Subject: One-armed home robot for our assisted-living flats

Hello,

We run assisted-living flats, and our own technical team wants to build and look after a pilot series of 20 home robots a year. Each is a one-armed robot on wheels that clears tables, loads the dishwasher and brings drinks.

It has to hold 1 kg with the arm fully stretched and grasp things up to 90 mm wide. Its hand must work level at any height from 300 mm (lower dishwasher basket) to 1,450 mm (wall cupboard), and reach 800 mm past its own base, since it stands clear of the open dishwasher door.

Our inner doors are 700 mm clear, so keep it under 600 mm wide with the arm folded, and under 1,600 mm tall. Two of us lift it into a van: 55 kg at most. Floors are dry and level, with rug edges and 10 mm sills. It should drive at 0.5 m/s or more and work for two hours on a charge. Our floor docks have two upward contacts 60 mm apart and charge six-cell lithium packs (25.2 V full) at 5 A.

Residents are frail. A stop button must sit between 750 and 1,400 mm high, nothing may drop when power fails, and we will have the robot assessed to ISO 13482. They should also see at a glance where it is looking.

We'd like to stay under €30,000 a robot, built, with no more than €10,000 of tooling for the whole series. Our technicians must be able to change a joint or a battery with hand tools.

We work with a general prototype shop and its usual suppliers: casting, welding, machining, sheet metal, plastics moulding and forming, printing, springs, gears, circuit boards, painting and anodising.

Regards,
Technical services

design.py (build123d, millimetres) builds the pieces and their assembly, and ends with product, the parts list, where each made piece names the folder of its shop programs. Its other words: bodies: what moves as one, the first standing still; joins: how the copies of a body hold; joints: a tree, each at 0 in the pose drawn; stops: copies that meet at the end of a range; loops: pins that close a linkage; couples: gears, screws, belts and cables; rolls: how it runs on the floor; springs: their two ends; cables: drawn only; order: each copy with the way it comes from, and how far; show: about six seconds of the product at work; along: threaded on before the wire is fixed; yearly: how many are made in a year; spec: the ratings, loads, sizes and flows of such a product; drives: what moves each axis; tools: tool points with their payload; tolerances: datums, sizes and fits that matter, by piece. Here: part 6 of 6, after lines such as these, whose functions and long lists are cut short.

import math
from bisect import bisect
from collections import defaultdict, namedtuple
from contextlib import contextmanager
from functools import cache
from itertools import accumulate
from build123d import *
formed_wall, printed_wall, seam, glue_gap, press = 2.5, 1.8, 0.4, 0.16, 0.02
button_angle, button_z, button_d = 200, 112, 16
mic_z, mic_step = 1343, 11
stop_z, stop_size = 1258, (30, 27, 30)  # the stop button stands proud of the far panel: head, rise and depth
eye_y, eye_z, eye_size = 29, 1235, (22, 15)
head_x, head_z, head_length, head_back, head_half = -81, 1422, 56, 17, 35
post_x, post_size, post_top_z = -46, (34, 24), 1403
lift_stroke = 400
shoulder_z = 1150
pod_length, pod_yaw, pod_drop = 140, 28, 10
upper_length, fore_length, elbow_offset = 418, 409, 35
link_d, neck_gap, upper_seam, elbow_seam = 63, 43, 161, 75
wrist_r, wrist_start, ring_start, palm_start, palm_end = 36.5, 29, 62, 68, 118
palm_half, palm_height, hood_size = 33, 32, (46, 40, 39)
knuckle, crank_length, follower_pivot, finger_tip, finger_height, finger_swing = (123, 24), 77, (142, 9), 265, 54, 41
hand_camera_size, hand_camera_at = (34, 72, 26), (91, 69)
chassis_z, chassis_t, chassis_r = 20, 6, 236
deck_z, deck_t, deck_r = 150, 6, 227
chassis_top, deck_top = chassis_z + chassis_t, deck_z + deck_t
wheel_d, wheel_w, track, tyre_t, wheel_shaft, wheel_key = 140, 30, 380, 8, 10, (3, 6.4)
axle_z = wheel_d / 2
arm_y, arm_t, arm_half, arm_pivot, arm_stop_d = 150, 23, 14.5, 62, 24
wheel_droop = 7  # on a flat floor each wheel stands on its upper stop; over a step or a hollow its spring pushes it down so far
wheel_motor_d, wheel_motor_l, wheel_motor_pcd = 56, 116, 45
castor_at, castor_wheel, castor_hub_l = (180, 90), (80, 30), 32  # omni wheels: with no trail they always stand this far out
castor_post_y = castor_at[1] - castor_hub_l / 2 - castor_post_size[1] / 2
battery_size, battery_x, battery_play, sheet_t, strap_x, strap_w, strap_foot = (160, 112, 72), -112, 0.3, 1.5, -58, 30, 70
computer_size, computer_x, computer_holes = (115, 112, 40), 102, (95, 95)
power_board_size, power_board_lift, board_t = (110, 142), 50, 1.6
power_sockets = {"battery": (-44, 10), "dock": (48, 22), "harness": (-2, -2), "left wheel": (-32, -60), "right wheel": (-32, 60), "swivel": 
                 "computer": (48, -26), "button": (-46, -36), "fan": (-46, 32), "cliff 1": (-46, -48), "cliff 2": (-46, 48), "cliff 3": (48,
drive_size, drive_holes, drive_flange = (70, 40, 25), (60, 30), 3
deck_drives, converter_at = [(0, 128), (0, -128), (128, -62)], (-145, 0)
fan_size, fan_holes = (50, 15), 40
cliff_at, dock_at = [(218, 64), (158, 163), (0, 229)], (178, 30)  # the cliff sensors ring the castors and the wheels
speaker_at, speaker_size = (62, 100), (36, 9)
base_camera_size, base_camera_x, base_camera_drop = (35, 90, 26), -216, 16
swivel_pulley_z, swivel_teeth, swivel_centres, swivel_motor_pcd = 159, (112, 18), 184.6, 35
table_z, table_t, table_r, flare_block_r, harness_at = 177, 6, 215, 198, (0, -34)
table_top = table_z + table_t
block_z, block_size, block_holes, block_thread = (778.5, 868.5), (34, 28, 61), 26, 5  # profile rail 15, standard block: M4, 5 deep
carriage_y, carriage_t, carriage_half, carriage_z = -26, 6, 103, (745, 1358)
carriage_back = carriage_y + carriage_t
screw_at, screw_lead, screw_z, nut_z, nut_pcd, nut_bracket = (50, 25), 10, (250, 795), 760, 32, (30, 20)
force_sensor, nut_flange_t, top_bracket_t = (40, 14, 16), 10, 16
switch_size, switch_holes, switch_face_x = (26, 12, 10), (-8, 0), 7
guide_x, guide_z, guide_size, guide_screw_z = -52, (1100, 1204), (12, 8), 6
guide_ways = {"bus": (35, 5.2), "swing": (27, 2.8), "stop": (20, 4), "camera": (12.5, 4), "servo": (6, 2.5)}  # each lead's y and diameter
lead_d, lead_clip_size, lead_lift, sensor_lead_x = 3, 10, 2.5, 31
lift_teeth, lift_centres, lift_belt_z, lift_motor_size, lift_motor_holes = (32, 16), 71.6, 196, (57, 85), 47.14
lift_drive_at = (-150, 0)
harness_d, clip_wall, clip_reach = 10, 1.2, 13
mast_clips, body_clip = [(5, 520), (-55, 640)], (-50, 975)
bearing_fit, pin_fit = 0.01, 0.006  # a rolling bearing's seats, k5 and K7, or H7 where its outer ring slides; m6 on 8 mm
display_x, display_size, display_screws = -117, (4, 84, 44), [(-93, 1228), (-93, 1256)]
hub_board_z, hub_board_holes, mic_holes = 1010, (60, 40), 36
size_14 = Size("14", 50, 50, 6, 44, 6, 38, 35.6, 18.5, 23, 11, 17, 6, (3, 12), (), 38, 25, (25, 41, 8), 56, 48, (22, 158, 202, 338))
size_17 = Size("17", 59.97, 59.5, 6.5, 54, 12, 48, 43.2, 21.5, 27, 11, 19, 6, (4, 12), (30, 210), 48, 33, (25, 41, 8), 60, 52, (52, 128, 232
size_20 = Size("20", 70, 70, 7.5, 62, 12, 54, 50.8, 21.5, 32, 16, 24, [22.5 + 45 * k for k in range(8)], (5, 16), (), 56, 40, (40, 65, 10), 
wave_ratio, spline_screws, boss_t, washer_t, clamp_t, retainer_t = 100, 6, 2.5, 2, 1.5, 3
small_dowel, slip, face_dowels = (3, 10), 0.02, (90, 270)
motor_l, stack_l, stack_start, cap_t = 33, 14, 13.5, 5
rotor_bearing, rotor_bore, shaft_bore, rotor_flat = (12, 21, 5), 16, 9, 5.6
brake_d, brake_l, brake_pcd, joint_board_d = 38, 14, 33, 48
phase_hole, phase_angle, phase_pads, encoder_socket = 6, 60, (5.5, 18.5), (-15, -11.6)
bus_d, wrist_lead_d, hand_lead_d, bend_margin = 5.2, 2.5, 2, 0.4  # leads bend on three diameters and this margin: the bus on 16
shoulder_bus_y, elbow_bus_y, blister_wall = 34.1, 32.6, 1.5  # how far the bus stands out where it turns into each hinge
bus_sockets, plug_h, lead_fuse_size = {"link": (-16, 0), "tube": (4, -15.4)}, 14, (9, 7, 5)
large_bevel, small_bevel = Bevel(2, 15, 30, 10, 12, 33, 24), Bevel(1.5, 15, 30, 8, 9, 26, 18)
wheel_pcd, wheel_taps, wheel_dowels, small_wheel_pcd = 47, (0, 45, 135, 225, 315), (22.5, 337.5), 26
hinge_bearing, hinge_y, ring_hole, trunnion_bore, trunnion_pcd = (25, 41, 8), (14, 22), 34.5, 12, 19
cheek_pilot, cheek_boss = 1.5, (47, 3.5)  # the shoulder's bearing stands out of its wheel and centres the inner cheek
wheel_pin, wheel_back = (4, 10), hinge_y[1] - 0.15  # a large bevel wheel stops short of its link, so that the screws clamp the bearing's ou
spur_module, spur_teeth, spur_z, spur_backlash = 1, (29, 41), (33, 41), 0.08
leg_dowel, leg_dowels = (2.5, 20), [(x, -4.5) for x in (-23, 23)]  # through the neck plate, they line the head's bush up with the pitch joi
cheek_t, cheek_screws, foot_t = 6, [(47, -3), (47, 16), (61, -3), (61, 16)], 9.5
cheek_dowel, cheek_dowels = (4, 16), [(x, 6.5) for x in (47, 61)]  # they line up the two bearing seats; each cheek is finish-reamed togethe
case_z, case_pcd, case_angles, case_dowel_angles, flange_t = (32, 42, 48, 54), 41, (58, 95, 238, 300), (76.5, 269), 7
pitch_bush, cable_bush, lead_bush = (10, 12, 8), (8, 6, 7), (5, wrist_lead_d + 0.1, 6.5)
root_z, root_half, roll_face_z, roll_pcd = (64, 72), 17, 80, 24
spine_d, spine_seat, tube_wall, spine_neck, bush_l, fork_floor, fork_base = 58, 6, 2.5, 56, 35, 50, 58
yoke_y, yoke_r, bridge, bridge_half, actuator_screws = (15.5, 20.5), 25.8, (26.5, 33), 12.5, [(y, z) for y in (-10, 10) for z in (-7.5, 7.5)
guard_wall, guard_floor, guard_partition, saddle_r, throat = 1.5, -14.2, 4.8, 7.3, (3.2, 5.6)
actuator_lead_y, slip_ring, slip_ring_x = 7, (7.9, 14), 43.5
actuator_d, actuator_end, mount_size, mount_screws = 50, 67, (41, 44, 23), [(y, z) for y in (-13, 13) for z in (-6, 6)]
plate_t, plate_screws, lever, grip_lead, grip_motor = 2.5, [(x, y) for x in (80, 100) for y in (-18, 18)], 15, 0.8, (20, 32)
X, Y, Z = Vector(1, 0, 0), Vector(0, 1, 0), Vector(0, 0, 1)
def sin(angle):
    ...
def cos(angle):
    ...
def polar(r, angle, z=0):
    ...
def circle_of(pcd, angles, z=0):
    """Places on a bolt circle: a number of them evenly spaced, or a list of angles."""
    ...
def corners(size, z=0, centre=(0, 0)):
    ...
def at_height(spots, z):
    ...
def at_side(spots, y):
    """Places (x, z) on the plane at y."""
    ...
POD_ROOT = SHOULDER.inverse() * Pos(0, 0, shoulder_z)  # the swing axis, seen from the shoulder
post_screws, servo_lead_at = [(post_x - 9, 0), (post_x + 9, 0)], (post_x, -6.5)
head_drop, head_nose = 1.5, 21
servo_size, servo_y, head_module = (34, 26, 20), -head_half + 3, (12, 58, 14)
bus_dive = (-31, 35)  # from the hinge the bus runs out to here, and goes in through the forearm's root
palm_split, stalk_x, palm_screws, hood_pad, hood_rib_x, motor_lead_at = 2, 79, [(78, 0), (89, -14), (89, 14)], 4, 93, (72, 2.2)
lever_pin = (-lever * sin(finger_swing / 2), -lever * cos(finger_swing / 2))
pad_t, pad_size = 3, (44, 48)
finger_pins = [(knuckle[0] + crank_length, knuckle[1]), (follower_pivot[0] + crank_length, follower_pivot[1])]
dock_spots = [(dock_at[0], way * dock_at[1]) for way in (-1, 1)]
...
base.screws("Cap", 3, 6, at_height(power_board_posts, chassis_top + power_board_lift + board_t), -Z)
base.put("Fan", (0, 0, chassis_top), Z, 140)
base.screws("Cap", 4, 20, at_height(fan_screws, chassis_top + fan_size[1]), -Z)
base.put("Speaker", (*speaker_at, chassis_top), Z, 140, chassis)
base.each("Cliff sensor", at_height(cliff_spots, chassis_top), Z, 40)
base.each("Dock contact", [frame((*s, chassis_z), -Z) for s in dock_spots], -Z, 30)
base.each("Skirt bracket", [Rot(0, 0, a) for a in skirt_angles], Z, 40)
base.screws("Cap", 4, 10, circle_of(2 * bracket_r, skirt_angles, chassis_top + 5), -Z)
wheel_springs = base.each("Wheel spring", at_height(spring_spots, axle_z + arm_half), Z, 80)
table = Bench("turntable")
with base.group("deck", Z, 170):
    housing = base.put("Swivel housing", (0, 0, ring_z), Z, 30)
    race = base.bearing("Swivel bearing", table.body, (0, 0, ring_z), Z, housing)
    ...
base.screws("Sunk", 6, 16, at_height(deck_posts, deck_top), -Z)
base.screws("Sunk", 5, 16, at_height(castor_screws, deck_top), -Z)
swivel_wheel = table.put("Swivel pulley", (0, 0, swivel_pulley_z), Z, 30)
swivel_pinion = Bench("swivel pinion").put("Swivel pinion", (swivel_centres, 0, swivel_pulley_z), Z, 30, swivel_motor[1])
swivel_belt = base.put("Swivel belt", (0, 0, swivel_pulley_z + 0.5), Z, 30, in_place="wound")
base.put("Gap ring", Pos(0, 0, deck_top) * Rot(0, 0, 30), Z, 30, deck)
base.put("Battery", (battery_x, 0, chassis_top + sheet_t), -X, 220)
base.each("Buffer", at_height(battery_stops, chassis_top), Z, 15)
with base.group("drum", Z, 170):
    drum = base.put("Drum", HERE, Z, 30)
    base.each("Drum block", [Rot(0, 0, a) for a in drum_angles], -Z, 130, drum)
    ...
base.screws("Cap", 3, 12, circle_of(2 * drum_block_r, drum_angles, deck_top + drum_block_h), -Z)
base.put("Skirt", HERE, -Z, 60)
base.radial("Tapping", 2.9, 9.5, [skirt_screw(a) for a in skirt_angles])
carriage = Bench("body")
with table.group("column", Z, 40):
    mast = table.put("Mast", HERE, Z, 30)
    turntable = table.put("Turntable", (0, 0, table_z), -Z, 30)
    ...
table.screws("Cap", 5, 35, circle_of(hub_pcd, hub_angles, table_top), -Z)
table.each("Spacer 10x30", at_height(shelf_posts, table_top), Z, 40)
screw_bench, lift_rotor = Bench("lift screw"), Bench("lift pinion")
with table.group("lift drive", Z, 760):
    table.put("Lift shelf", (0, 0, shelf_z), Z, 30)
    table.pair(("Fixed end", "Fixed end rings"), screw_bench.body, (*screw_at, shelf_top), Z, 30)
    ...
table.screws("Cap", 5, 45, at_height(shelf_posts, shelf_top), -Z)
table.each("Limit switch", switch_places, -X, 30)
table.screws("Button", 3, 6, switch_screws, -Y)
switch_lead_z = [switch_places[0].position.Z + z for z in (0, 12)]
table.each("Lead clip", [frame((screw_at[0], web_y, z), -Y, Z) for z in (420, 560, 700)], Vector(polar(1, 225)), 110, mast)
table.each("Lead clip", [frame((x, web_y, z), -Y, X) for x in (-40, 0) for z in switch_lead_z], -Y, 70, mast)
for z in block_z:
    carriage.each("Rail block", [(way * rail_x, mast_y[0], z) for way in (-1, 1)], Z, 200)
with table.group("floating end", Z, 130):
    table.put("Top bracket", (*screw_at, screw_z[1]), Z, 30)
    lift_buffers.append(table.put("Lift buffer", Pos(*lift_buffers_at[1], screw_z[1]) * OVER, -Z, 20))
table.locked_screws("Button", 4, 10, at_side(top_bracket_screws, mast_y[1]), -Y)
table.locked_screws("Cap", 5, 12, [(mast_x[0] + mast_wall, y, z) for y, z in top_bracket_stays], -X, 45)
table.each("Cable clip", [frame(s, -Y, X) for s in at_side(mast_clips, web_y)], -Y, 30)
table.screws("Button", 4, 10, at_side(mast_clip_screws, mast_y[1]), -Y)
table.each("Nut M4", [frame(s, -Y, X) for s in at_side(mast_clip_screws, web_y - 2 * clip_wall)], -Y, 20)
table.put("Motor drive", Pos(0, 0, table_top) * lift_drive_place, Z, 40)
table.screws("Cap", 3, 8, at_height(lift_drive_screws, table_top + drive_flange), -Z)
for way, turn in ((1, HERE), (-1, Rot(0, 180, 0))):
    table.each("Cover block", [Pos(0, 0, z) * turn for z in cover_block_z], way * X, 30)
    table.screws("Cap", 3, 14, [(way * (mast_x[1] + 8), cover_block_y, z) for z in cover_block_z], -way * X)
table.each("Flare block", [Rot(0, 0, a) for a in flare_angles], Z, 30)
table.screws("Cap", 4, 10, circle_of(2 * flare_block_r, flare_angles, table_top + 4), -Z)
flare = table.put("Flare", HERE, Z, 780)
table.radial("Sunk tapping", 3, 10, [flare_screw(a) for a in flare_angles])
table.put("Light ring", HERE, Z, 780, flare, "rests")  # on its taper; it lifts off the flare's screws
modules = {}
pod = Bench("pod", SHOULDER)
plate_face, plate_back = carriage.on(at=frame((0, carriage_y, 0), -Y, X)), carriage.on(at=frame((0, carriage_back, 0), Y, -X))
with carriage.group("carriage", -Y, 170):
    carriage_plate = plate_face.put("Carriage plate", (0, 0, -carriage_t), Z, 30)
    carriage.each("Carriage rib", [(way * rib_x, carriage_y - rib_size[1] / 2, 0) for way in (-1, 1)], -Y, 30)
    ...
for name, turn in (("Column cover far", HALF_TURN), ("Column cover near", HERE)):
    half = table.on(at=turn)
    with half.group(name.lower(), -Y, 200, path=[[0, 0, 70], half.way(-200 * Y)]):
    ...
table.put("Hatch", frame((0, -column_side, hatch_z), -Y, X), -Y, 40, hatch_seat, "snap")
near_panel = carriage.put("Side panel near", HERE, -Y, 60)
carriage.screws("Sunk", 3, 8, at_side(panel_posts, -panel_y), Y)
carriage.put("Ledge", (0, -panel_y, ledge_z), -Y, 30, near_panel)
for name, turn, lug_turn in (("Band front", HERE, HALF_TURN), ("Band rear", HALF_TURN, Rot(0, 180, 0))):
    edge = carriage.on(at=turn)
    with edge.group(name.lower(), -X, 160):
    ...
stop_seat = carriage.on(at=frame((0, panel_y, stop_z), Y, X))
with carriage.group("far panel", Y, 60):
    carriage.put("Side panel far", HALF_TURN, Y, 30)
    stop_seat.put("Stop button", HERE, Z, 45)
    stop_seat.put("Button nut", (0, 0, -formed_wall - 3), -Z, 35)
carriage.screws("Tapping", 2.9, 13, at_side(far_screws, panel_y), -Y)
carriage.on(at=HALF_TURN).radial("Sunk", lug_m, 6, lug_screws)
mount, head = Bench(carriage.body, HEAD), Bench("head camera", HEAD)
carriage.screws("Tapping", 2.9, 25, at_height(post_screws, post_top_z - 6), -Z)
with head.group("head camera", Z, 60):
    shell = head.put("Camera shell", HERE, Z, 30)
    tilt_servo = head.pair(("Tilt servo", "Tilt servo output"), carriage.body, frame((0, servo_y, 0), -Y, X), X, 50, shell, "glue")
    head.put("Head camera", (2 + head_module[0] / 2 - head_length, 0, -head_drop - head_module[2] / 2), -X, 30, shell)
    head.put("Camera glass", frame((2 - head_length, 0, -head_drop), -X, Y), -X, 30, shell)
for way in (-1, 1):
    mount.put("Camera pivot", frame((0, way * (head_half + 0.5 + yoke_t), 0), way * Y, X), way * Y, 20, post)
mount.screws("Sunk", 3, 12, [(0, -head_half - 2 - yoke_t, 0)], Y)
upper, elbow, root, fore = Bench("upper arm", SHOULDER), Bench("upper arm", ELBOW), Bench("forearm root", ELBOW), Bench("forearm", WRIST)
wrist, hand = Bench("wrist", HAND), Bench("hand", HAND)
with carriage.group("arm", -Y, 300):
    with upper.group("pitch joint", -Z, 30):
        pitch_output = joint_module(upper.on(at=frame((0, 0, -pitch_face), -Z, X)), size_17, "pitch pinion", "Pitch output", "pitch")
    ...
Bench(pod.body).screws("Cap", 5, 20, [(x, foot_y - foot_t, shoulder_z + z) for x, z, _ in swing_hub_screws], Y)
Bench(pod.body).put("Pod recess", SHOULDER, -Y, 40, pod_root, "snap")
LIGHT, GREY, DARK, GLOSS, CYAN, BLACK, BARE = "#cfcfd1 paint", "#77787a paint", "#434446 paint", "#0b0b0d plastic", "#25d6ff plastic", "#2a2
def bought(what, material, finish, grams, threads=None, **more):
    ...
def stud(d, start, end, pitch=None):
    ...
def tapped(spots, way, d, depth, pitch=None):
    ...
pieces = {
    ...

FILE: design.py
    "Wrist bearing inner ring": bought("flanged ball bearing F688-2RS, 8 x 16 x 5", "bearing steel", "ground steel", 1.4),
    "Swivel bearing outer ring": bought("four-point thin section bearing 150 x 176 x 13", "bearing steel", "ground steel", 290),
    "Swivel bearing inner ring": bought("four-point thin section bearing 150 x 176 x 13", "bearing steel", "ground steel", 250),
    "Crossed roller 25 outer ring": bought("crossed roller bearing 25 x 41 x 8, 3.83 kN, sealed", "bearing steel", "ground steel", 29),
    "Crossed roller 25 inner ring": bought("crossed roller bearing 25 x 41 x 8, 3.83 kN, sealed", "bearing steel", "ground steel", 21),
    "Crossed roller 40 outer ring": bought("crossed roller bearing 40 x 65 x 10, 10.6 kN, sealed", "bearing steel", "ground steel", 90),
    "Crossed roller 40 inner ring": bought("crossed roller bearing 40 x 65 x 10, 10.6 kN, sealed", "bearing steel", "ground steel", 70),
    "Circular spline 14": bought("strain wave gear set, size 14, hollow wave generator, 100 to 1, 7.8 N m", "alloy steel", "bright steel", 45),
    "Flexspline 14": bought("strain wave gear set, size 14, hollow wave generator, 100 to 1, 7.8 N m", "alloy steel", "bright steel", 18),
    "Wave generator 14": bought("strain wave gear set, size 14, hollow wave generator, 100 to 1, 7.8 N m", "alloy steel", "bright steel", 27),
    "Stator 14": bought("frameless brushless motor 38 x 14, 24 V 90 W, 0.15 N m at 4.4 A, 5700 rpm", "steel", "copper", 62),
    "Rotor 14": bought("frameless brushless motor 38 x 14, 24 V 90 W, 0.15 N m at 4.4 A, 5700 rpm", "steel", "grey steel", 24),
    "Circular spline 17": bought("strain wave gear set, size 17, hollow wave generator, 100 to 1, 24 N m", "alloy steel", "bright steel", 62),
    "Flexspline 17": bought("strain wave gear set, size 17, hollow wave generator, 100 to 1, 24 N m", "alloy steel", "bright steel", 20),
    "Wave generator 17": bought("strain wave gear set, size 17, hollow wave generator, 100 to 1, 24 N m", "alloy steel", "bright steel", 50),
    "Stator 17": bought("frameless brushless motor 48 x 14, 24 V 110 W, 0.35 N m at 5.4 A, 3000 rpm", "steel", "copper", 95),
    "Rotor 17": bought("frameless brushless motor 48 x 14, 24 V 110 W, 0.35 N m at 5.4 A, 3000 rpm", "steel", "grey steel", 55),
    "Circular spline 20": bought("strain wave gear set, size 20, hollow wave generator, 100 to 1, 40 N m", "alloy steel", "bright steel", 105),
    "Flexspline 20": bought("strain wave gear set, size 20, hollow wave generator, 100 to 1, 40 N m", "alloy steel", "bright steel", 26),
    "Wave generator 20": bought("strain wave gear set, size 20, hollow wave generator, 100 to 1, 40 N m", "alloy steel", "bright steel", 85),
    "Stator 20": bought("frameless brushless motor 56 x 14, 24 V 95 W, 0.6 N m at 4.6 A, 1500 rpm", "steel", "copper", 125),
    "Rotor 20": bought("frameless brushless motor 56 x 14, 24 V 95 W, 0.6 N m at 4.6 A, 1500 rpm", "steel", "grey steel", 90),
    "Brake": bought("slim spring-applied brake 0.6 N m, 24 V 4 W, bore 12", "steel", "blackened steel", 68),
    "Brake disc": bought("slim spring-applied brake 0.6 N m, 24 V 4 W, bore 12", "steel", "grey steel", 6),
    "Brake 17": bought("slim spring-applied brake 0.3 N m, 24 V 4 W, bore 12", "steel", "blackened steel", 68),
    "Brake disc 17": bought("slim spring-applied brake 0.3 N m, 24 V 4 W, bore 12", "steel", "grey steel", 6),
    "Brake 14": bought("slim spring-applied brake 0.12 N m, 24 V 4 W, bore 12", "steel", "blackened steel", 68),
    "Brake disc 14": bought("slim spring-applied brake 0.12 N m, 24 V 4 W, bore 12", "steel", "grey steel", 6),
    "Motor encoder ring": bought("magnetic nonius ring 28 x 2.5 on a steel back, absolute, bore 15", "ferrite", "black plastic", 6),
    "Output encoder ring": bought("magnetic nonius ring 28 x 2.5 on a steel back, absolute, bore 8", "ferrite", "black plastic", 8),
    "Encoder read head": bought("dual absolute encoder read head 44 mm, 3.3 V, SPI, 12000 rpm, with non-volatile turn counter", "FR4", "green plastic", 5),
    "Bevel pinion 2x15": bought("straight bevel pinion, module 2, 15 teeth, hardened, hexagon bore 12", "case-hardened steel", "blackened steel", 38),
    "Bevel wheel 2x30": bought("straight bevel wheel, module 2, 30 teeth, hardened, bored 41", "case-hardened steel", "blackened steel", 92, tapped(circle_of(wheel_pcd, wheel_taps, wheel_back), -Z, 3, 5.5)),

    "Shoulder bevel wheel": bought("straight bevel wheel, module 2, 30 teeth, hardened, bored 41 x 6.35", "case-hardened steel", "blackened steel", 96, tapped(circle_of(wheel_pcd, wheel_taps, wheel_back), -Z, 3, 5.5)),
    "Bevel pinion 1.5x15": bought("straight bevel pinion, module 1.5, 15 teeth, hardened, hexagon bore 9", "case-hardened steel", "blackened steel", 18),
    "Bevel wheel 1.5x30": bought("straight bevel wheel, module 1.5, 30 teeth, hardened", "case-hardened steel", "blackened steel", 58, tapped(at_height(small_wheel_screws, yoke_y[0]), -Z, 3, 6.5)),
    "Nose bush": bought("sintered bronze bush 6 x 10 x 8", "sintered bronze", "bronze", 3),
    "Pitch bush": bought("wrapped composite bush 10 x 12 x 8, PTFE on steel", "steel", "bronze", 2),
    "Wheel motor": bought("brushless planetary gear motor 56 mm, 24 V 80 W, 20 to 1, 6 N m, with brake and encoder", "steel", "black paint", 1350, tapped(wheel_motor_screws, -Z, 4, 12)),
    "Wheel motor shaft": bought("brushless planetary gear motor 56 mm, 24 V 80 W, 20 to 1, 6 N m, with brake and encoder", "steel", "bright steel", 30, tapped([(0, 0, rim_z + 8)], -Z, 4, 12)),
    "Swivel motor": bought("brushless planetary gear motor 42 mm, 24 V 60 W, 16 to 1, 2.6 N m, with brake and multi-turn absolute encoder", "steel", "black paint", 790, tapped(swivel_motor_screws, -Z, 4, 12)),
    "Swivel motor shaft": bought("brushless planetary gear motor 42 mm, 24 V 60 W, 16 to 1, 2.6 N m, with brake and multi-turn absolute encoder", "steel", "bright steel", 16),
    "Lift motor": bought("brushless servo motor 57 mm, 24 V 150 W, 0.48 N m, with multi-turn absolute encoder", "steel", "black paint", 900),
    "Lift motor shaft": bought("brushless servo motor 57 mm, 24 V 150 W, 0.48 N m, with multi-turn absolute encoder", "steel", "bright steel", 18),
    "Swivel pulley": bought("timing pulley HTD 5M, 112 teeth, 15 mm belt, bored 130", "aluminium", "aluminium", 500),
    "Swivel pinion": bought("timing pulley HTD 5M, 18 teeth, 15 mm belt, D bore 8", "aluminium", "aluminium", 26),
    "Swivel belt": bought("timing belt HTD 5M, 15 wide, endless, 725 long", "rubber", "black rubber", 42, flexible=True),
    "Lift pulley": bought("timing pulley HTD 3M, 32 teeth, 9 mm belt, D bore 8", "aluminium", "aluminium", 18),
    "Lift pinion": bought("timing pulley HTD 3M, 16 teeth, 9 mm belt, D bore 8", "aluminium", "aluminium", 5),
    "Lift belt": bought("timing belt HTD 3M, 9 wide, endless, 216 long", "rubber", "black rubber", 5, flexible=True),
    "Ball screw": bought("ball screw and nut 12 x 10, thread 520 long", "bearing steel", "ground steel", 480, stud(10, (0, 0, drive_end_z[1]), (0, 0, shelf_top + 2), 1)),
    "Ball nut": bought("ball screw and nut 12 x 10, thread 520 long", "bearing steel", "ground steel", 140),
    "Fixed end": bought("fixed-end bearing unit for a 10 mm journal, angular contact pair", "steel", "blackened steel", 130),
    "Fixed end rings": bought("fixed-end bearing unit for a 10 mm journal, angular contact pair", "bearing steel", "ground steel", 35),
    "Lock nut": {"bought": "ISO4035 M10x1"},
    "Rail": bought("profile rail 15 with carriages, 580 long", "bearing steel", "ground steel", 830),
    "Rail block": bought("profile rail 15 with carriages, 580 long", "bearing steel", "ground steel", 180, tapped(rail_block_holes, Y, 4, block_thread)),
    "Buffer": bought("rubber buffer 15 x 22, stud M4", "rubber", "black rubber", 7, stud(4, (0, 0, 0), (0, 0, -6))),
    "Lift buffer": bought("polyurethane buffer 20 x 15, 90 Shore A, stud M6", "TPU", "black rubber", 12, stud(6, (0, 0, 0), (0, 0, -10))),
    "Tyre": bought("polyurethane tread ring 140 x 30", "TPU", "grey rubber", 115),
    "Castor hub": bought("double-row omni wheel 80 x 30 on ball bearings, bore 8, 40 kg", "steel", "bright steel", 30),
    "Castor wheel": bought("double-row omni wheel 80 x 30 on ball bearings, bore 8, 40 kg", "PA6", "grey rubber", 140),
    "Roll actuator": bought("hollow rotary actuator 50 mm, 24 V 20 W, strain wave 11, 100 to 1, 3.5 N m, with encoder, CAN driver and a 24 V output", "aluminium", BLACK, 185, tapped(actuator_holes, Z, 3, 8)),
    "Roll actuator flange": bought("hollow rotary actuator 50 mm, 24 V 20 W, strain wave 11, 100 to 1, 3.5 N m, with encoder, CAN driver and a 24 V output", "steel", "bright steel", 45, tapped(flange_holes, -Z, 3, 6)),
    "Gripper motor": bought("spindle gear motor 20 mm, 24 V 4 W, 220 rpm, 0.1 N m, with encoder, thrust bearing and lead screw M5", "steel", "bright steel", 55, tapped(grip_motor_holes, -Z, 2.5, 7.5)),
    "Gripper screw": bought("spindle gear motor 20 mm, 24 V 4 W, 220 rpm, 0.1 N m, with encoder, thrust bearing and lead screw M5", "steel", "bright steel", 7, stud(5, (0, 0, 3), (0, 0, 29))),
    "Tilt servo": bought("bus servo 34 x 20 x 26, 12 V, 0.5 N m", "PA6", "black plastic", 20),
    "Tilt servo output": bought("bus servo 34 x 20 x 26, 12 V, 0.5 N m", "steel", "bright steel", 3, tapped([(0, 0, 0)], -Z, 3, 6)),
    # electrics
    "Battery": bought("lithium-ion battery pack 25.2 V 20 Ah, 6 cells in series, with management board, protection and thermistor", "ABS", "blue plastic", 3300),
    "Computer": bought("embedded computer 19 V 60 W with inertial sensor, audio amplifier, heat sink and fan", "aluminium", BLACK, 750, tapped(corners(computer_holes), Z, 3, 6)),
    "Motor drive": bought("brushless servo drive 24 V 10 A, CAN, with brake output", "aluminium", BLACK, 110),
    "Converter": bought("DC-DC converter 24 V to 19 V 4 A", "aluminium", "aluminium", 150),
    "Fan": bought("axial fan 50 x 15, 24 V 2 W", "PBT-GF30", "black plastic", 25),
    "Cliff sensor": bought("optical distance sensor, M8 barrel, 24 V", "stainless steel", "stainless steel", 14, stud(8, (0, 0, 0), (0, 0, -8))),
    "Force sensor": bought("ring force sensor 40 x 16, bore 14, 2 kN in tension and compression, two bridges, with amplifier, 24 V, CAN", "stainless steel", "stainless steel", 110,
                           [thread for spots, way in force_sensor_holes for thread in tapped(spots, way, 4, 7)]),
    "Limit switch": bought("flat inductive switch 26 x 12 x 10, range 4 mm on all metals, normally closed, 24 V", "PBT-GF30", "black plastic", 8, tapped([(x, 0, 0) for x in switch_holes], Z, 3, 5)),
    "Lead fuse": bought("sub-miniature wire-ended fuse 2 A 125 V, 2.8 x 7, breaking 300 A DC, in shrink sleeve", "HDPE", "black plastic", 0.4),
    "Slip ring": bought("capsule slip ring 7.9 mm, 8 ways of 1.5 A, for CAN and USB 2", "stainless steel", "stainless steel", 3),
    "Slip ring rotor": bought("capsule slip ring 7.9 mm, 8 ways of 1.5 A, for CAN and USB 2", "brass", "gold", 1),
    "Dock contact": bought("charging contact 10 A in an insulating M8 stud", "PA6", "gold", 14, stud(8, (0, 0, 0), (0, 0, -12))),
    "Base camera": bought("stereo depth camera 90 mm, USB 5 V 2 W", "aluminium", "black plastic", 95, tapped(base_camera_holes, -Z, 3, 6)),
    "Power button": bought("panel push button 16 mm, latching, 24 V 3 A", "aluminium", "black plastic", 14, stud(button_d, (0, 0, 0), (0, 0, -12), 1)),
    "Stop button": bought("emergency stop button 16 mm, mushroom head 30, twist release, 2 NC, 24 V 3 A", "PA6", "red plastic", 26, stud(button_d, (0, 0, 0), (0, 0, -12), 1)),
    "Button nut": bought("panel nut M16 x 1", "brass", "nickel", 3, tapped([(0, 0, 0)], Z, button_d, 3, 1)),
    "Base light strip": bought("LED strip 24 V 6 W, cyan, 5 mm", "silicone", "white plastic", 28),
    "Wrist light strip": bought("LED strip 24 V 0.7 W, cyan, 5 mm", "silicone", "white plastic", 3),
    "Eye display": bought("OLED display module 84 x 44, 5 V 1 W", "glass", "white plastic", 28),
    "Speaker": bought("loudspeaker 36 mm, 8 ohm, 2 W", "steel", "black plastic", 16),
    "Hub board": bought("USB and CAN hub board, 24 V, with 12 V and 5 V converters and fuses of 20 A, 7.5 A and 2 A", "FR4", "green plastic", 36),
    "Microphone board": bought("microphone array board, USB 5 V", "FR4", "green plastic", 4),
    "Gripper board": bought("DC motor driver board with current sensing and a 5 V converter, 24 V 2 A, CAN", "FR4", "green plastic", 3),
    "Head camera": bought("stereo depth camera module 58 mm, USB 5 V 2 W", "aluminium", "black plastic", 22),
    "Hand camera": bought("close-range depth camera 72 mm, USB 5 V 2 W", "aluminium", "aluminium", 62, tapped([(stalk_x - hand_camera_at[0], 0, -hand_camera_size[2] / 2 - 1)], Z, 3, 8)),
    "Hand camera face": bought("close-range depth camera 72 mm, USB 5 V 2 W", "glass", GLOSS, 3),
    # fasteners
    "Shoulder screw": bought("shoulder screw 12 x 16, M10, ISO 7379", "alloy steel", "blackened steel", 36, stud(10, (0, 0, 0), (0, 0, -16))),
    "Wheel washer": bought("shaft end washer 4.3 x 16 x 1.5", "zinc steel", "zinc steel", 2),
    "Lock washer M3": bought("serrated safety lock washer M3, 3.2 x 5.5 x 0.45", "spring steel", "blackened steel", 0.05),
    "Lock washer M4": bought("serrated safety lock washer M4, 4.3 x 7 x 0.5", "spring steel", "blackened steel", 0.09),
    "Lock washer M5": bought("serrated safety lock washer M5, 5.3 x 9 x 0.6", "spring steel", "blackened steel", 0.19),
    "Diamond pin 3x10": bought("diamond locating pin 3 m6 x 10, head 4 long", "hardened steel", "bright steel", 0.5),
    "Diamond pin 4x10": bought("diamond locating pin 4 m6 x 10, head 5 long", "hardened steel", "bright steel", 0.9),
    "Cuff tape": bought("double-sided acrylic foam tape 15 x 0.5, cut 105 long", "foam", "grey rubber", 0.6),
    "Nut M4": {"bought": "ISO4032 M4"},
    "Cable clip": bought("nylon P-clip 10 mm, 10 wide, M4", "PA6", "black plastic", 1),
    "Lead clip": bought("self-adhesive nylon clip for a 3 mm lead", "PA6", "white plastic", 0.2),
    "Grommet 5": bought("strain relief grommet 5 x 2.6", "TPU", "black rubber", 0.1),
    "Grommet 6": bought("cable grommet 6 x 4.8", "TPU", "black rubber", 0.1),
    "Grommet 8": bought("cable grommet 8 x 6", "TPU", "black rubber", 0.2),
    "Grommet 12": bought("flared cable grommet 12 x 9.4 x 3", "TPU", "black rubber", 0.2),
    "Grommet 16": bought("cable grommet 16 x 9", "TPU", "black rubber", 0.9),
    "Grommet 36": bought("cable grommet 36 x 30, for a plate of 6", "TPU", "black rubber", 4.7),
    "Slot grommet": bought("grommet strip 6 x 0.8, cut 34 long", "PA6", "white plastic", 0.3),
    "Tube bush": bought("edge bush for an 8 mm tube", "PA6", "white plastic", 0.2),
    "Wrist pin": bought("ground pin with inner thread, 8 f7 x 16", "hardened steel", "bright steel", 5),
    "Wrist shim": bought("shim ring 8 x 10.5 x 0.5", "spring steel", "bright steel", 0.15),
    "Standoff M3x8": bought("hexagon standoff M3 x 8, male and female", "brass", "brass", 1.5, stud(3, (0, 0, 0), (0, 0, -5.5)) + tapped([(0, 0, 8)], -Z, 3, 6)),
    "Standoff M3x11": bought("hexagon standoff M3 x 11, male and female", "steel", "blackened steel", 2, stud(3, (0, 0, 0), (0, 0, -5.5)) + tapped([(0, 0, 11)], -Z, 3, 6)),
    "Standoff M3x30": bought("hexagon standoff M3 x 30, male and female", "brass", "brass", 5, stud(3, (0, 0, 0), (0, 0, -5.5)) + tapped([(0, 0, 30)], -Z, 3, 6)),
    "Standoff M3x50": bought("hexagon standoff M3 x 50, male and female", "brass", "brass", 9, stud(3, (0, 0, 0), (0, 0, -5.5)) + tapped([(0, 0, 50)], -Z, 3, 6)),
    "Spacer 4x5": bought("spacer sleeve 4 x 2.7 x 5", "aluminium", BLACK, 0.1),
    "Spacer 4x7": bought("spacer sleeve 4 x 2.7 x 7", "aluminium", BLACK, 0.15),
    "Spacer 6x16": bought("spacer sleeve 6 x 3.2 x 16", "aluminium", BLACK, 0.9),
    "Spacer 8x20": bought("spacer sleeve 8 x 4.3 x 20", "aluminium", BLACK, 1.9),
    "Spacer 10x30": bought("spacer sleeve 10 x 5.3 x 30", "aluminium", BLACK, 4.6),
    **{name: {"bought": standard} for name, standard in fasteners.items()},
}
for name, piece in pieces.items():
    if "bought" not in piece:
        piece["folder"] = name.lower().replace(" ", "_")


def joint(name, on, moves, bench, at, axis, span=None, kind="hinge", **more):
    return {"name": name, "type": kind, "on": on, "moves": moves, "at": bench.point(*at), "axis": bench.way(axis), **({"range": span} if span else {}), **more}


def couple(follows, drive, ratio, between, **more):
    return {"follows": follows, "drive": drive, "ratio": ratio, "between": between, **more}


def drive(name, by, rated, peak, speed, brake):
    return {"joint": name, "by": by, "rated": rated, "peak": peak, "speed": speed, "brake": brake}


ORIGIN, bevel_ratio = (0, 0, 0), large_bevel.wheel / large_bevel.pinion
wheel_travel = round(2 * math.degrees(math.atan2(wheel_droop, 2 * arm_pivot)) - 0.02, 2)
grip_stroke = round(-2 * lever_pin[0], 2)
module_joint = {"swing": "shoulder swing", "pitch": "pitch pinion", "elbow": "elbow pinion", "roll": "forearm roll", "wrist": "wrist pinion"}
joints = [
    joint("swivel", "base", "turntable", base, (0, 0, table_z), Z, [-150, 150]),
    joint("lift", "turntable", "body", base, (0, carriage_back, sum(block_z) / 2), Z, [-lift_stroke, 0], "slide"),
    joint("shoulder swing", "body", "pod", base, (0, swing_face_y, shoulder_z), Y, [-90, 90]),
    joint("shoulder pitch", "pod", "upper arm", upper, ORIGIN, Y, [0, 170], after={"elbow": 90}),
    joint("elbow", "upper arm", "forearm root", elbow, ORIGIN, -Y, [0, 175]),
    joint("forearm roll", "forearm root", "forearm", elbow, (-elbow_offset, 0, roll_face_z), Z, [pod_yaw - 150, pod_yaw + 150], after={"elbow": 60}),
    joint("wrist pitch", "forearm", "wrist", fore, ORIGIN, Y, [-20, 200], after={"elbow": 60}),  # 110 degrees each way from straight
    joint("wrist roll", "wrist", "hand", hand, (actuator_end, 0, 0), X, [-170, 170]),
    joint("gripper", "hand", "gripper screw", hand, (mount_end, 0, 0), -X, [0, round(360 * grip_stroke / grip_lead)]),
    joint("head tilt", "body", "head camera", head, ORIGIN, Y, [-60, 20]),
    joint("crosshead", "hand", "crosshead", hand, (crosshead_x, 0, 0), X, kind="slide"),
    joint("swivel pinion", "base", "swivel pinion", base, (swivel_centres, 0, deck_top), Z),
    joint("lift screw", "turntable", "lift screw", base, (*screw_at, shelf_top), Z),
    joint("lift pinion", "turntable", "lift pinion", base, (*lift_motor_at, shelf_top), Z),
    joint("countershaft", "upper arm", "countershaft", elbow, (0, 0, case_z[1]), Z),
]
for name, m in modules.items():
    if module_joint[name].endswith("pinion"):
        joints.append(joint(m.output, m.bench.body, m.output, m.bench, ORIGIN, Z))
    joints.append(joint(name + " rotor", m.bench.body, name + " rotor", m.bench, (0, 0, spline_end(m.size)), Z))
for (name, unit), way in zip(drive_units.items(), (-1, 1)):
    joints += [joint(name + " suspension", "base", name + " swing arm", base, (-arm_pivot, way * arm_y, axle_z), -Y, [-wheel_travel, 0]),  # down into a hollow of the floor
               joint(name + " wheel", name + " swing arm", name + " wheel", base, (0, way * track / 2, axle_z), Y)]
joints += [joint(f"castor wheel {k}", "base", f"castor wheel {k}", base, axle.point(*ORIGIN), Y) for k, axle, _ in castors]
loops = []
for name, half in fingers.items():
    joints += [joint(name + " crank", "hand", name + " crank", half, (*knuckle, 0), Z), joint(name + " follower", "hand", name + " follower", half, (*follower_pivot, 0), Z),
               joint(name + " finger", name + " crank", name + " finger", half, (*finger_pins[0], 0), Z)]
    loops += [{"between": [name + " follower", name + " finger"], "at": half.point(*finger_pins[1], 0), "axis": half.way(Z)},
              {"between": ["crosshead", name + " crank"], "type": "slot", "at": half.point(crosshead_x, knuckle[1] + lever_pin[1], 0), "axis": half.way(Z), "along": half.way(Y)}]


def in_place(stretches):
    return [(bench.body, Vector(bench.point(*p))) for bench, points in stretches for p in points]


def sheathed(d, through):
    return {"d": d, "finish": "black rubber", "through": [[body, listed(p), listed(way)] for body, p, way in through]}


def cable(d, *stretches):
    """A cable through stretches of (bench, points in its frame)."""
    spots = in_place(stretches)
    return sheathed(d, [(*spot, (spots[min(k + 1, len(spots) - 1)][1] - spots[max(k - 1, 0)][1]).normalized()) for k, spot in enumerate(spots)])


def laid(d, *stretches):
    """A cable in straight runs from corner to corner, with a bend of over three diameters at each."""
    spots, r = in_place(stretches), 3 * d + bend_margin
    through = [(*spots[0], (spots[1][1] - spots[0][1]).normalized())]
    for (_, before), (body, at), (_, after) in zip(spots, spots[1:], spots[2:]):
        come, go = (at - before).normalized(), (after - at).normalized()
        turn = come.get_angle(go)
        if turn < 3:
            through.append((body, at, come))
            continue
        start, inward, steps = at - come * r * sin(turn / 2) / cos(turn / 2), (go - come * cos(turn)).normalized(), math.ceil(turn / 31)
        arc = [(body, start + (come * sin(a) + inward * (1 - cos(a))) * r, come * cos(a) + inward * sin(a)) for a in (turn * k / steps for k in range(steps + 1))]
        through += arc[(start - through[-1][1]).length < 1:]
    return sheathed(d, [*through, (*spots[-1], (spots[-1][1] - spots[-2][1]).normalized())])


def board_face(name):
    m = modules[name]
    return m.bench, spline_end(m.size) + joint_board_z + board_t, tube_mouth(m.size)


def into_joint(name):
    """Corners from the plug on a joint's board, in a loop over to the far side and back to the bush on its wire tube, and through that; the loop takes up the joint's twist."""
    (bench, face, _), out = board_face(name), Vector(bus_sockets["tube"])
    far = out - out.normalized() * 2 * (3 * bus_d + bend_margin + 0.1)
    return bench, [tuple(spot + Z * (face + z)) for spot, z in ((out, 1), (out, 51), (far, 51), (far, 25.5), (Vector(), 16))] + [(0, 0, face - 10), (0, 0, 5)]


def link_lead(first, second):
    """From board to board in a spine: its coil lies along the wall, round the two loops, and pulls out of the tube's mouth to be plugged in."""
    (bench, face, _), (other, other_face, _), (x, y), steps = board_face(first), board_face(second), bus_sockets["link"], 24
    length, wall = math.dist(bench.point(0, 0, face), other.point(0, 0, other_face)) - 2 * plug_h, (raw_bore - bus_d) / 2 - 0.5
    coil = [polar(-x + (wall + x) * sin(180 * u) ** 2, 180 + 360 * u * u * (3 - 2 * u), face + plug_h + length * (u + sin(360 * u) / (2 * math.pi))) for u in (k / steps for k in range(steps))]
    return cable(bus_d, (bench, [(x, y, face + 1), *coil]), (other, [(x, y, other_face + z) for z in (plug_h, 1)]))


def wrist_lead(way, y, end):
    """From the fuse over the wrist's board to a grommet in the yoke: its bow over the board gives the 11 mm that it slides in the tube as the wrist pitches."""
    (bench, face, _), out, apart = board_face("wrist"), Vector(bus_sockets["tube"]), way * (wrist_lead_d + 0.1) / 2
    beside = out.normalized().cross(Z) * apart
    bow = [tuple(spot + beside + Z * (face + z)) for spot, z in ((out, plug_h), (out, 27), (Vector(), 27), (Vector(), 0))]
    first = laid(wrist_lead_d, (bench, bow), (fore, [(0, -apart, -fork_floor), (0, -apart, guard_floor)]))
    last = cable(wrist_lead_d, (wrist, [(-guard_floor, 0.8 * y, 0), (bridge[0], y, 0), (end, y, 0)]))
    return {**first, "through": first["through"] + last["through"]}


def body_lead(name, x, *on):
    """From the hub board across to the cable guides, up through the lower one, and on."""
    y, d = guide_ways[name]
    return laid(d, (carriage, [(x, hub_face, hub_board_z + 10), (x, y, hub_board_z + 10), (guide_x, y, guide_z[0] - 20), (guide_x, y, guide_z[0])]), *on)


def turned_round(stretch):
    return stretch[0], stretch[1][::-1]


def plug(name):
    """Up from a socket of the power board."""
    x, y = power_sockets[name]
    return [(computer_x + x, y, board_top), (computer_x + x, y, board_top + 14)]


def motor_leads(name):
    m = modules[name]
    return cable(4.5, (m.bench.on(at=Pos(0, 0, spline_end(m.size))), [*[phase_way(m.size, z) for z in (motor_l - spigot - 0.5, brake_z - 3, brake_z + 2)],
                                                                    polar(max(17.5, m.size.stator_d / 2 - 3.8), phase_angle, brake_end), (*phase_pads, joint_board_z)]))


def switch_lead(y, *on_web):
    """From a limit switch through its clips on the mast's web, and down past the motor to the lift's drive."""
    return laid(lead_d, (table, [*at_side([*on_web, (-64, on_web[-1][1])], web_y - lead_lift), (-64, y, 262), (-112, y, 203), (lift_drive_at[0] + drive_size[1] / 2, y, 203)]))


def cliff_leads(k, chain):
    """From a socket to its first sensor, and on round the rim from one to the next, over the castors."""
    (x, y), top, high, inside = chain[0], chassis_top + 22, 104, castor_post_y - 15
    socket, past = plug(f"cliff {k}")[0], castor_at[0] + 24
    yield laid(2.5, (base, [socket, (*socket[:2], high), (math.copysign(past, x), math.copysign(inside, y), high), (x, y, high - 16), (x, y, top)]))
    for a, b in zip(chain, chain[1:]):
        rim = (Vector(a) + Vector(b)).normalized() * chassis_r
        yield laid(2.5, (base, [(*a, top), *at_height([a, tuple(rim), b], castor_wheel[0] + 10), (*b, top)]))


# Supply. The battery, 25.2 V when full and 20 Ah, feeds two rails through the 30 A fuse on the power board:
#   logic 25.2 V 6 A, through a 7.5 A fuse and a relay that the power button holds: converter (19 V 4 A, for the computer), fan, cliff sensors,
#     base light strip and hub board (5 V for head camera, display and microphones; 24 V and CAN for the lift's force sensor);
#   drives 25.2 V 25 A, through two relays in series, one for each channel of the stop button; with this rail off no motor has power and all spring brakes close:
#     four motor drives (left wheel, right wheel, swivel, lift; with encoder input and brake output), each on its own 7.5 A fuse and 1 mm2 cores;
#     the body, on a 25 A fuse, two plug pins of 13 A and two 1.5 mm2 cores each way. Its hub board feeds the tilt servo (12 V, 2 A fuse), the swing joint's board (7.5 A fuse)
#     and the arm's bus (20 A fuse, four plug pins of 5.5 A each way) to four more joint boards. From the wrist's board two thin leads go on, behind one 2 A fuse, with 24 V and CAN in each: one to the roll actuator,
#     whose output feeds the wrist light, and one through the slip ring, on two ways for each pole, to the gripper board (with 5 V for the hand camera).
#     The controller keeps the bus to 13.5 A, and one motor's peak may come on top for a second; every arm motor at its rated torque and full speed gives 153 W at the joints, half of what goes in: 12.7 A at 24 V.
#   A joint board gives 8 A at peak, has the brake's output, and reads both encoder rings through the read head, which stores its count of turns as the supply falls;
#     the brake then keeps the ring within the quarter turn that this count allows. A crystal times its CAN, and it senses its rail and its bridge's temperature.
#   The charger, of 5 A, is in the dock; its contacts feed through a 7.5 A fuse and a diode that is cooled by the board's copper.
#   The computer talks to all drives on one CAN pair, and to the cameras by USB.
#   The lift's two limit switches open its drive's end inputs before the buffers are squeezed. The force sensor carries the whole body: when 40 N of that weight
#     go missing the lift stops and rises again, and over the last 100 mm down it creeps at 20 mm/s.
#   The robot drives at 0.6 m/s with the arm drawn in and at 0.3 m/s with it out, speeds up and slows at 0.5 m/s2, and takes sills of 10 mm forward at 0.2 m/s.
#     Locked by their brakes, the lightly sprung wheels slide at 1 m/s2, before the rear castors lift.
#   The cliff sensors are in four chains, each of which opens when one of its sensors loses the floor; the power board divides each down to the computer's 3.3 V, and pulls an open one low.
#     The base camera looks for edges further ahead; backward, the robot only creeps at 0.15 m/s.
#   The main harness has both rails, the two stop channels, CAN and USB.
#   The arm's bus is loose, fine-stranded cores in a PTFE braid, so that it twists and bends as single cores do: four of 0.38 mm2 each way, a CAN pair and a micro-coaxial USB pair.
#   Each length is threaded through the joints with its contacts crimped on, and these are then clicked into the plug's housing.
#   The USB pairs pass the plugs by, from the computer to the hub and on to the hand camera; they are drawn inside these cables
board_top, under_drive = chassis_top + power_board_lift + board_t + 1, deck_z - drive_size[2]
hub_face, pod_end_bench = carriage_back + 8 + 10, pod.on(at=POD_ROOT)
(up_x, up_z), (down_x, down_z), on_web, on_plate = *mast_clips, web_y - harness_d / 2 - clip_wall, carriage_back + harness_d / 2 + clip_wall
cliff_chains = [[(i * x, j * y) for x, y in cliff_at if i < 0 or x] for i in (-1, 1) for j in (-1, 1)]
loop_r, swing_mouth = (on_web - on_plate) / 2, swing_face_y + tube_mouth(size_20)
swing_board = swing_face_y + board_face("swing")[1]
swing_top = swing_board + 24
cables = [
    cable(8, (base, [*plug("battery"), (44, 10, 108), (0, 10, 98), (battery_x + battery_size[0] / 2, 10, 90)])),
    cable(4, (base, [*plug("computer"), (158, -30, 100), (168, -34, 88), (171, -34, 62), (computer_x + computer_size[0] / 2, -32, 50)])),
    *[cable(5, (base, [*plug(name + " wheel"), (62, way * 70, 105), (36, way * 100, 108), (10, way * 122, 112), (10, way * 128, under_drive)])) for name, way in (("left", -1), ("right", 1))],
    *[cable(6, (base, [(-10, way * 128, under_drive), (-12, way * 120, 110), (-20, way * 70, 110), (-16, way * 24, 100), (-8, way * 20, 78), (-8, way * (arm_y - wheel_motor_l), axle_z)])) for way in (-1, 1)],
    cable(5, (base, [*plug("swivel"), (deck_drives[2][0] - 6, deck_drives[2][1] + 2, under_drive)])),
    cable(5, (base, [(deck_drives[2][0] + 12, deck_drives[2][1], under_drive), (145, -59, 110), (170, -44, 102), (swivel_centres, -21, 100)])),
    cable(5, (base, [*plug("converter"), (46, -19, 107), (0, -20, 112), (-120, -12, 112), (converter_at[0], -10, under_drive)])),
    cable(4, (base, [(converter_at[0], 10, under_drive), (-120, 22, 113), (-40, 22, 113), (20, -4, 70), (computer_x - computer_size[0] / 2, -10, 55)])),
    cable(4, (base, [(base_camera_x + base_camera_size[0] / 2, -20, 120), (-170, -36, 112), (-50, -32, 110), (-26, -25, 100), (-14, -18, 70), (computer_x - computer_size[0] / 2, -24, 50)])),
    laid(3, (base, [*plug("button"), (*plug("button")[0][:2], 106), (-120, -53, 112), (-203, -53, 112)]), (button_seat, [(0, 0, -32), (0, 0, -22)])),
    cable(2.5, (base, [(*speaker_at, chassis_top + speaker_size[1]), (64, 96, 46), (70, 74, 50), (72, computer_size[1] / 2, 50)])),
    cable(2.5, (base, [*plug("fan"), (47, 30, 98), (38, 26, 84), (36, 8, 45), (fan_size[0] / 2, 8, chassis_top + 8)])),
    *[lead for k, chain in enumerate(cliff_chains, 1) for lead in cliff_leads(k, chain)],
    *[cable(3, (base, [*plug("dock"), (160, 26, 101), (174, 32, 88), *[(204, 22, 70), (212, 0, 64), (202, -24, 58)] * (y < 0), (x + 1, y, 48), (x, y, chassis_z + 12)])) for x, y in dock_spots],
    # up through the swivel, with a loop for its turn, to the lift's drive, and in a hanging loop between two clips to the body
    cable(harness_d, (base, [*plug("harness"), (86, -2, 112), (58, 5, 120), (25, 10, 120), (2, -3, 128), (-5, -23, 145)]),
          (table, [(*harness_at, table_z - 6), (-8, -36, 205), (-6, -28, 255), (-2, -14, 305), (2, -4, 342), (up_x, 24, 380), (up_x, 48, 440), *[(up_x, on_web, up_z + z) for z in (-25, 0, 25)],
                   (up_x, on_web, 640), (up_x - 7, on_web, 674), ((up_x + down_x) / 2, on_web, 685), (down_x + 7, on_web, 674), *[(down_x, on_web, down_z + z) for z in (10, 0, -15)],
                   *[(down_x + k, on_web - loop_r + loop_r * cos(45 * k), down_z - 30 - loop_r * sin(45 * k)) for k in range(5)]]),
          (carriage, [(body_clip[0], on_plate, 800), *[(body_clip[0], on_plate, body_clip[1] + z) for z in (-25, 0, 8)], (-44, -5, hub_board_z - 6), (-25, -4.5, hub_board_z)])),
    cable(5, (base, [*plug("lift"), (112, 50, 108), (77, 39, 116), (38, 38, 123), (6, 18, 138), (7, -16, 147)]), (table, [(8, -35, table_z - 6), (4, -44, 196), (-70, -40, 200), (-112, -12, 200), (lift_drive_at[0] + drive_size[1] / 2, -8, 196)])),

    cable(5, (table, [(lift_drive_at[0] + drive_size[1] / 2, 8, 200), (-110, 0, 212), (-76, -6, 244), (-58, 12, 272), (lift_motor_at[0] - lift_motor_size[0] / 2, 25, 290)])),
    cable(3, (table, [(lift_drive_at[0] + drive_size[1] / 2, 0, 205), (-112, -8, 214), (-80, -14, 244), (-40, -12, 266), (10, -10, 268), (30, 2, 265)]), (lift_brake, [polar(brake_d / 2, 225, brake_l / 2)])),
    cable(2, (table, [(lift_drive_at[0] - drive_size[1] / 2, 0, table_top + 6), (-195, 0, table_top + 2), (-212, 0, table_top + 1.5), (-table_r - 1, 0, table_top - 0.5)])),
    switch_lead(-19, (switch_places[0].position.X - switch_size[0] / 2, switch_lead_z[0])),
    switch_lead(-23, (screw_at[0], switch_places[1].position.Z - switch_size[0] / 2), (screw_at[0], switch_lead_z[1])),
    # in the body
    cable(3, (carriage, [(8, hub_face, hub_board_z + 10), (6, 6, 1036), (-8, -2, 1060), (-17, -23, 1068), (-32, -44, 1076), (-52, -54, 1084), (-67, -55, 1098), (-76, -46, 1130), (-80, -42, 1192), (-106, -37, 1208), (display_x - 2, -34, eye_z - 15)])),
    cable(3, (carriage, [(15, hub_face, hub_board_z + 10), (15, 8, 1036), (15, -4, 1062), (17, -23, 1068), (32, -44, 1076), (52, -54, 1084), (67, -55, 1098), (76, -48, 1130), (76, -46, 1200), (56, -46, 1232), (8, -46, 1290), (0, -48, mic_z - 8), (0, carriage_y - 30, mic_z)])),
    laid(lead_d, (carriage, [(screw_at[0] - force_sensor[0] / 2, screw_at[1], nut_z - 8), (18, screw_at[1], nut_z - 8), *[(sensor_lead_x, carriage_back + lead_lift, z) for z in (795, 950)],
                             *[(15, hub_face - 2.5, z) for z in (970, hub_board_z - 15)]])),  # the force sensor's lead
    body_lead("camera", -18, (carriage, [(guide_x, guide_ways["camera"][0], 1220), (post_x, 0, 1280), (post_x, 0, 1424)]), (mount, [(head_back - 3, 4, -3)]), (head, [(-head_length + 2 + head_module[0], 4, -head_drop)])),
    body_lead("servo", -24, (carriage, [(guide_x, guide_ways["servo"][0], 1220), (*servo_lead_at, 1280), (*servo_lead_at, post_top_z + 26)]),
              (mount, [(60, -7, -4), (54, -14, -22), (30, -14, -9)]), (head, [(head_back + 3, -14, -4), (9, -14, -3)])),
    body_lead("stop", -12, (carriage, [(guide_x, guide_ways["stop"][0], 1220), (0, 16, stop_z)]), (stop_seat, [(0, 0, -stop_size[2])])),
    # along the arm; at the swing joint both leads turn in within the mast's slot, and over the column's edge with the body down
    body_lead("swing", -6, (carriage, [(guide_x, guide_ways["swing"][0], 1125), *[(-31.5, y, shoulder_z + 9) for y in (guide_ways["swing"][0], swing_top)], (bus_sockets["link"][0], swing_top, shoulder_z), (bus_sockets["link"][0], swing_board + 1, shoulder_z)])),
    body_lead("bus", 1, (carriage, [(guide_x, guide_ways["bus"][0], shoulder_z), *[(-22.7, y, shoulder_z + 22.7) for y in (27, swing_mouth + 17)], *[(0, swing_mouth + y, shoulder_z) for y in (17, -10)]]),
              (pod_end_bench, [(0, foot_y + 10, 0), (0, -90.5, 0)]), (pod, [(120, -24.5, 34), (85, 22.5, 34), (69, 31.5, 9.5), (35, 31.5, -3.5), (25, shoulder_bus_y, 0), (0, shoulder_bus_y, 0)]),
              (upper, [(0, 0, 0), (0, 0, -25)]), turned_round(into_joint("pitch"))),
    link_lead("pitch", "elbow"),
    laid(bus_d, into_joint("elbow"), (elbow, [(elbow_offset, 0, -14), (22, -20, -20), (0, -22.5, 0), (0, 5, 0)]),
         (root, [(0, elbow_bus_y, 0), *at_side([bus_dive], elbow_bus_y), (-elbow_offset, 0, 43)]), turned_round(into_joint("roll"))),
    link_lead("roll", "wrist"),
    wrist_lead(1, actuator_lead_y, bridge[1] + 6),  # to the roll actuator's socket
    wrist_lead(-1, 0, slip_ring_x),
    cable(4, (fuse_seat, [(0, 0, 1 - plug_h), (0, 0, 0)])),  # the tail from the plug on the wrist's board to the fuse, where it branches into those two leads
    laid(hand_lead_d, (hand, [(slip_ring_x + slip_ring[1] + 5, 0, 0), (actuator_end + 3.3, -1.5, 0), (actuator_end + 3.3, -1.5, 21), (90, -1.5, 21), (98, 0, 17)])),
    cable(2, (wrist, [(45, 0, actuator_d / 2), (52, 0, 28.5), (ring_start - 1, 0, actuator_d / 2 + 1.5)])),  # from the actuator's output to the wrist light
    *[cable(3, (hand, [(100, way * 6, 18), (88, way * 7, 26), (stalk_x - 4, way * 12, 32), (stalk_x - 4, way * 12, hood_size[2] + 2), (stalk_x + 6, way * 20, hand_camera_at[1] - hand_camera_size[2] / 2 + 1)])) for way in (-1, 1)],
    cable(3, (hand, [(103, 8, 19), (100, 16, 23), (100, hood_size[1] / 2 + 3, 23), (88, 30, 30), (72, 27, 40), (66, 14, 47), (70, 4, 47), *[(*motor_lead_at, z) for z in (hood_size[2] + 1, hood_size[2] - 8, 12)], (actuator_end + 7, 2, 5)])),  # the gripper motor's lead
    *map(motor_leads, modules),
]


def positioned(at, d, zone=0.016):
    return {"at": listed(at), "d": round(d, 3), "position": zone}


def in_line(seat_at, seat_d, pins_at, pin_d):
    """Holds a seat or a pilot close to the two pins that line it up with the next piece."""
    return {"features": [positioned(seat_at, seat_d, 0.02), *[positioned(at, pin_d) for at in pins_at]]}


def held_apart(face, shoulder, seat, hole_or_flat):
    """Holds a shoulder to a face: one of the three lengths that set a rotor's end play. These two and the bearing's seat are each given by a diameter and z."""
    face, shoulder, seat = (listed(polar(d / 2, 30, z)) for d, z in (face, shoulder, seat))
    return {"datums": [face, seat, listed(hole_or_flat)], "features": [{"at": shoulder, "place": 0.02}]}


inner_land, outer_land = rotor_bearing[0] + 1.5, rotor_bearing[1] - 1.5  # where the rings of a rotor's bearings meet their shoulders
front_bearing_end = rotor_bearing_z[0] + rotor_bearing[2]
product = {
    "name": "Home robot",
    "yearly": 20,  # a prototype series
    "pieces": pieces,
    "bodies": dict(bodies),
    "joins": joins,
    "joints": joints,
    "loops": loops,
    "stops": [*[{"joint": "lift", "at": end, "between": [nut_bracket_copy, buffer]} for end, buffer in zip((-lift_stroke, 0), lift_buffers)],
              *[{"joint": name + " suspension", "at": end, "between": unit["stop"]} for name, unit in drive_units.items() for end in (-wheel_travel, 0)]],
    "couples": [
        {"follows": "swivel pinion", "drive": "swivel", "between": [swivel_pinion, swivel_wheel], "belt": swivel_belt},
        couple("lift screw", "lift", -360 / screw_lead, ball_screw, unit=True),
        {"follows": "lift pinion", "drive": "lift screw", "between": [lift_pinion, lift_wheel], "belt": lift_belt},
        couple("pitch pinion", "shoulder pitch", bevel_ratio, [pitch_pinion, pitch_wheel]),
        couple("countershaft", "elbow", bevel_ratio, [elbow_pinion, elbow_wheel]),
        couple("elbow pinion", "countershaft", -spur_teeth[1] / spur_teeth[0], [elbow_output, countershaft]),
        couple("wrist pinion", "wrist pitch", -bevel_ratio, [wrist_pinion, wrist_wheel]),
        *[couple(name + " rotor", module_joint[name], wave_ratio * (1 if name == "roll" else -1), m.reducer, unit=True) for name, m in modules.items()],
        couple("crosshead", "gripper", grip_lead / 360, [crosshead, grip_drive[1]]),
    ],
    "springs": [{"copy": spring, "from": [name + " swing arm", [*spot, axle_z + arm_half]], "to": ["base", [*spot, deck_z]]} for spring, name, spot in zip(wheel_springs, drive_units, spring_spots)],
    "rolls": {"along": [-1, 0, 0], "wheels": [[name + " wheel", unit["tyre"]] for name, unit in drive_units.items()] + [[f"castor wheel {k}", wheel] for k, _, wheel in castors]},
    "drives": [
        *[drive(name + " wheel", unit["motor"], 6, 15, 490, True) for name, unit in drive_units.items()],
        drive("swivel", swivel_motor, 15, 35, 45, True),
        drive("lift", lift_motor, 300, 600, 80, True),
        drive("shoulder swing", modules["swing"].motor, 40, 70, 90, True),
        drive("shoulder pitch", modules["pitch"].motor, 40, 70, 90, True),
        drive("elbow", modules["elbow"].motor, 20, 35, 120, True),
        drive("forearm roll", modules["roll"].motor, 7.8, 19, 150, True),
        drive("wrist pitch", modules["wrist"].motor, 6, 18, 150, True),
        drive("wrist roll", roll_actuator, 3, 8, 180, False),
        drive("gripper", grip_drive, 0.1, 0.25, 1320, False),
        drive("head tilt", tilt_servo, 0.5, 0.9, 90, False),
    ],
    "tools": [{"on": "Gripper mount-1", "at": hand.point(finger_tip - pad_size[0] / 2, 0, 0), "payload_kg": 1}],
    "cables": cables,
    "tolerances": {
        "Shoulder head": in_line((0, 0, pitch_bush[2] / 2 - nose_top), pitch_bush[1] - press, at_height(leg_dowels, 3 - neck_gap), leg_dowel[0]),
        "Front housing 17": in_line((0, 0, size_17.bearing[2] / 2), size_17.bearing[1] - bearing_fit, [(x, -y, 3) for x, y in leg_dowels], leg_dowel[0] + slip),
        "Pitch output": in_line((size_17.boss_bore / 2, 0, cup_start(size_17)), size_17.boss_bore - 0.03, circle_of(size_17.boss_pcd, size_17.boss_dowels, size_17.bearing[2] / 2), small_dowel[0]),
        "Inner cheek": in_line((0, 0, cheek_t - cheek_pilot / 2), hinge_bearing[1] + slip, at_height(cheek_dowels, cheek_t / 2), cheek_dowel[0]),
        "Outer cheek": in_line((0, 0, small_bearing[2] / 2), small_bearing[1] - bearing_fit, at_height(cheek_dowels, cheek_t / 2), cheek_dowel[0]),
        "Pod bracket": {"features": [positioned(spot, cheek_dowel[0]) for way in (-1, 1) for spot in at_side(cheek_dowels, way * (hinge_y[1] - 5))]},
        **{f"Motor housing {s.name}": held_apart((s.pcd, motor_l), (outer_land, rotor_bearing_z[0]), (rotor_bearing[1] - bearing_fit, front_bearing_end - 2), (s.pcd / 2, 0, motor_l / 2))
           for s in (size_14, size_17, size_20)},
        **{f"Motor cap {s.name}": held_apart((s.pcd, 0), (outer_land, motor_cap_floor), (rotor_bearing[1] + bearing_fit, -spigot / 2), (s.pcd / 2, 0, cap_t / 2)) for s in (size_14, size_17, size_20)},
        "Rotor shaft": held_apart((inner_land, front_bearing_end), (inner_land, rotor_bearing_z[1]), (rotor_bearing[0] + bearing_fit, front_bearing_end - 2), (rotor_flat, 0, brake_end)),
        "together": [["Inner cheek", "Pod bracket"], ["Outer cheek", "Pod bracket"]],
    },
    "order": plans[0],
    "show": [
        {"move": {"roll": 250, "head tilt": -35, "lift": -220, "gripper": 4700}, "seconds": 1.2},
        {"move": {"shoulder pitch": 45, "elbow": 110, "forearm roll": pod_yaw, "wrist pitch": 65}, "seconds": 1.4},
        {"move": {"gripper": 2800}, "seconds": 0.5},
        {"move": {"lift": 0, "swivel": 40, "shoulder swing": 12, "head tilt": -10}, "seconds": 1.3},
        {"move": {"wrist roll": 100}, "seconds": 0.8},
        {"move": {"wrist roll": 0, "swivel": 0, "shoulder swing": 0, "shoulder pitch": 0, "elbow": 0, "forearm roll": 0, "wrist pitch": 0}, "seconds": 1.4},
    ],
    "spec": {"grams": 44000, "volts": 25.2, "watts": 600},
}
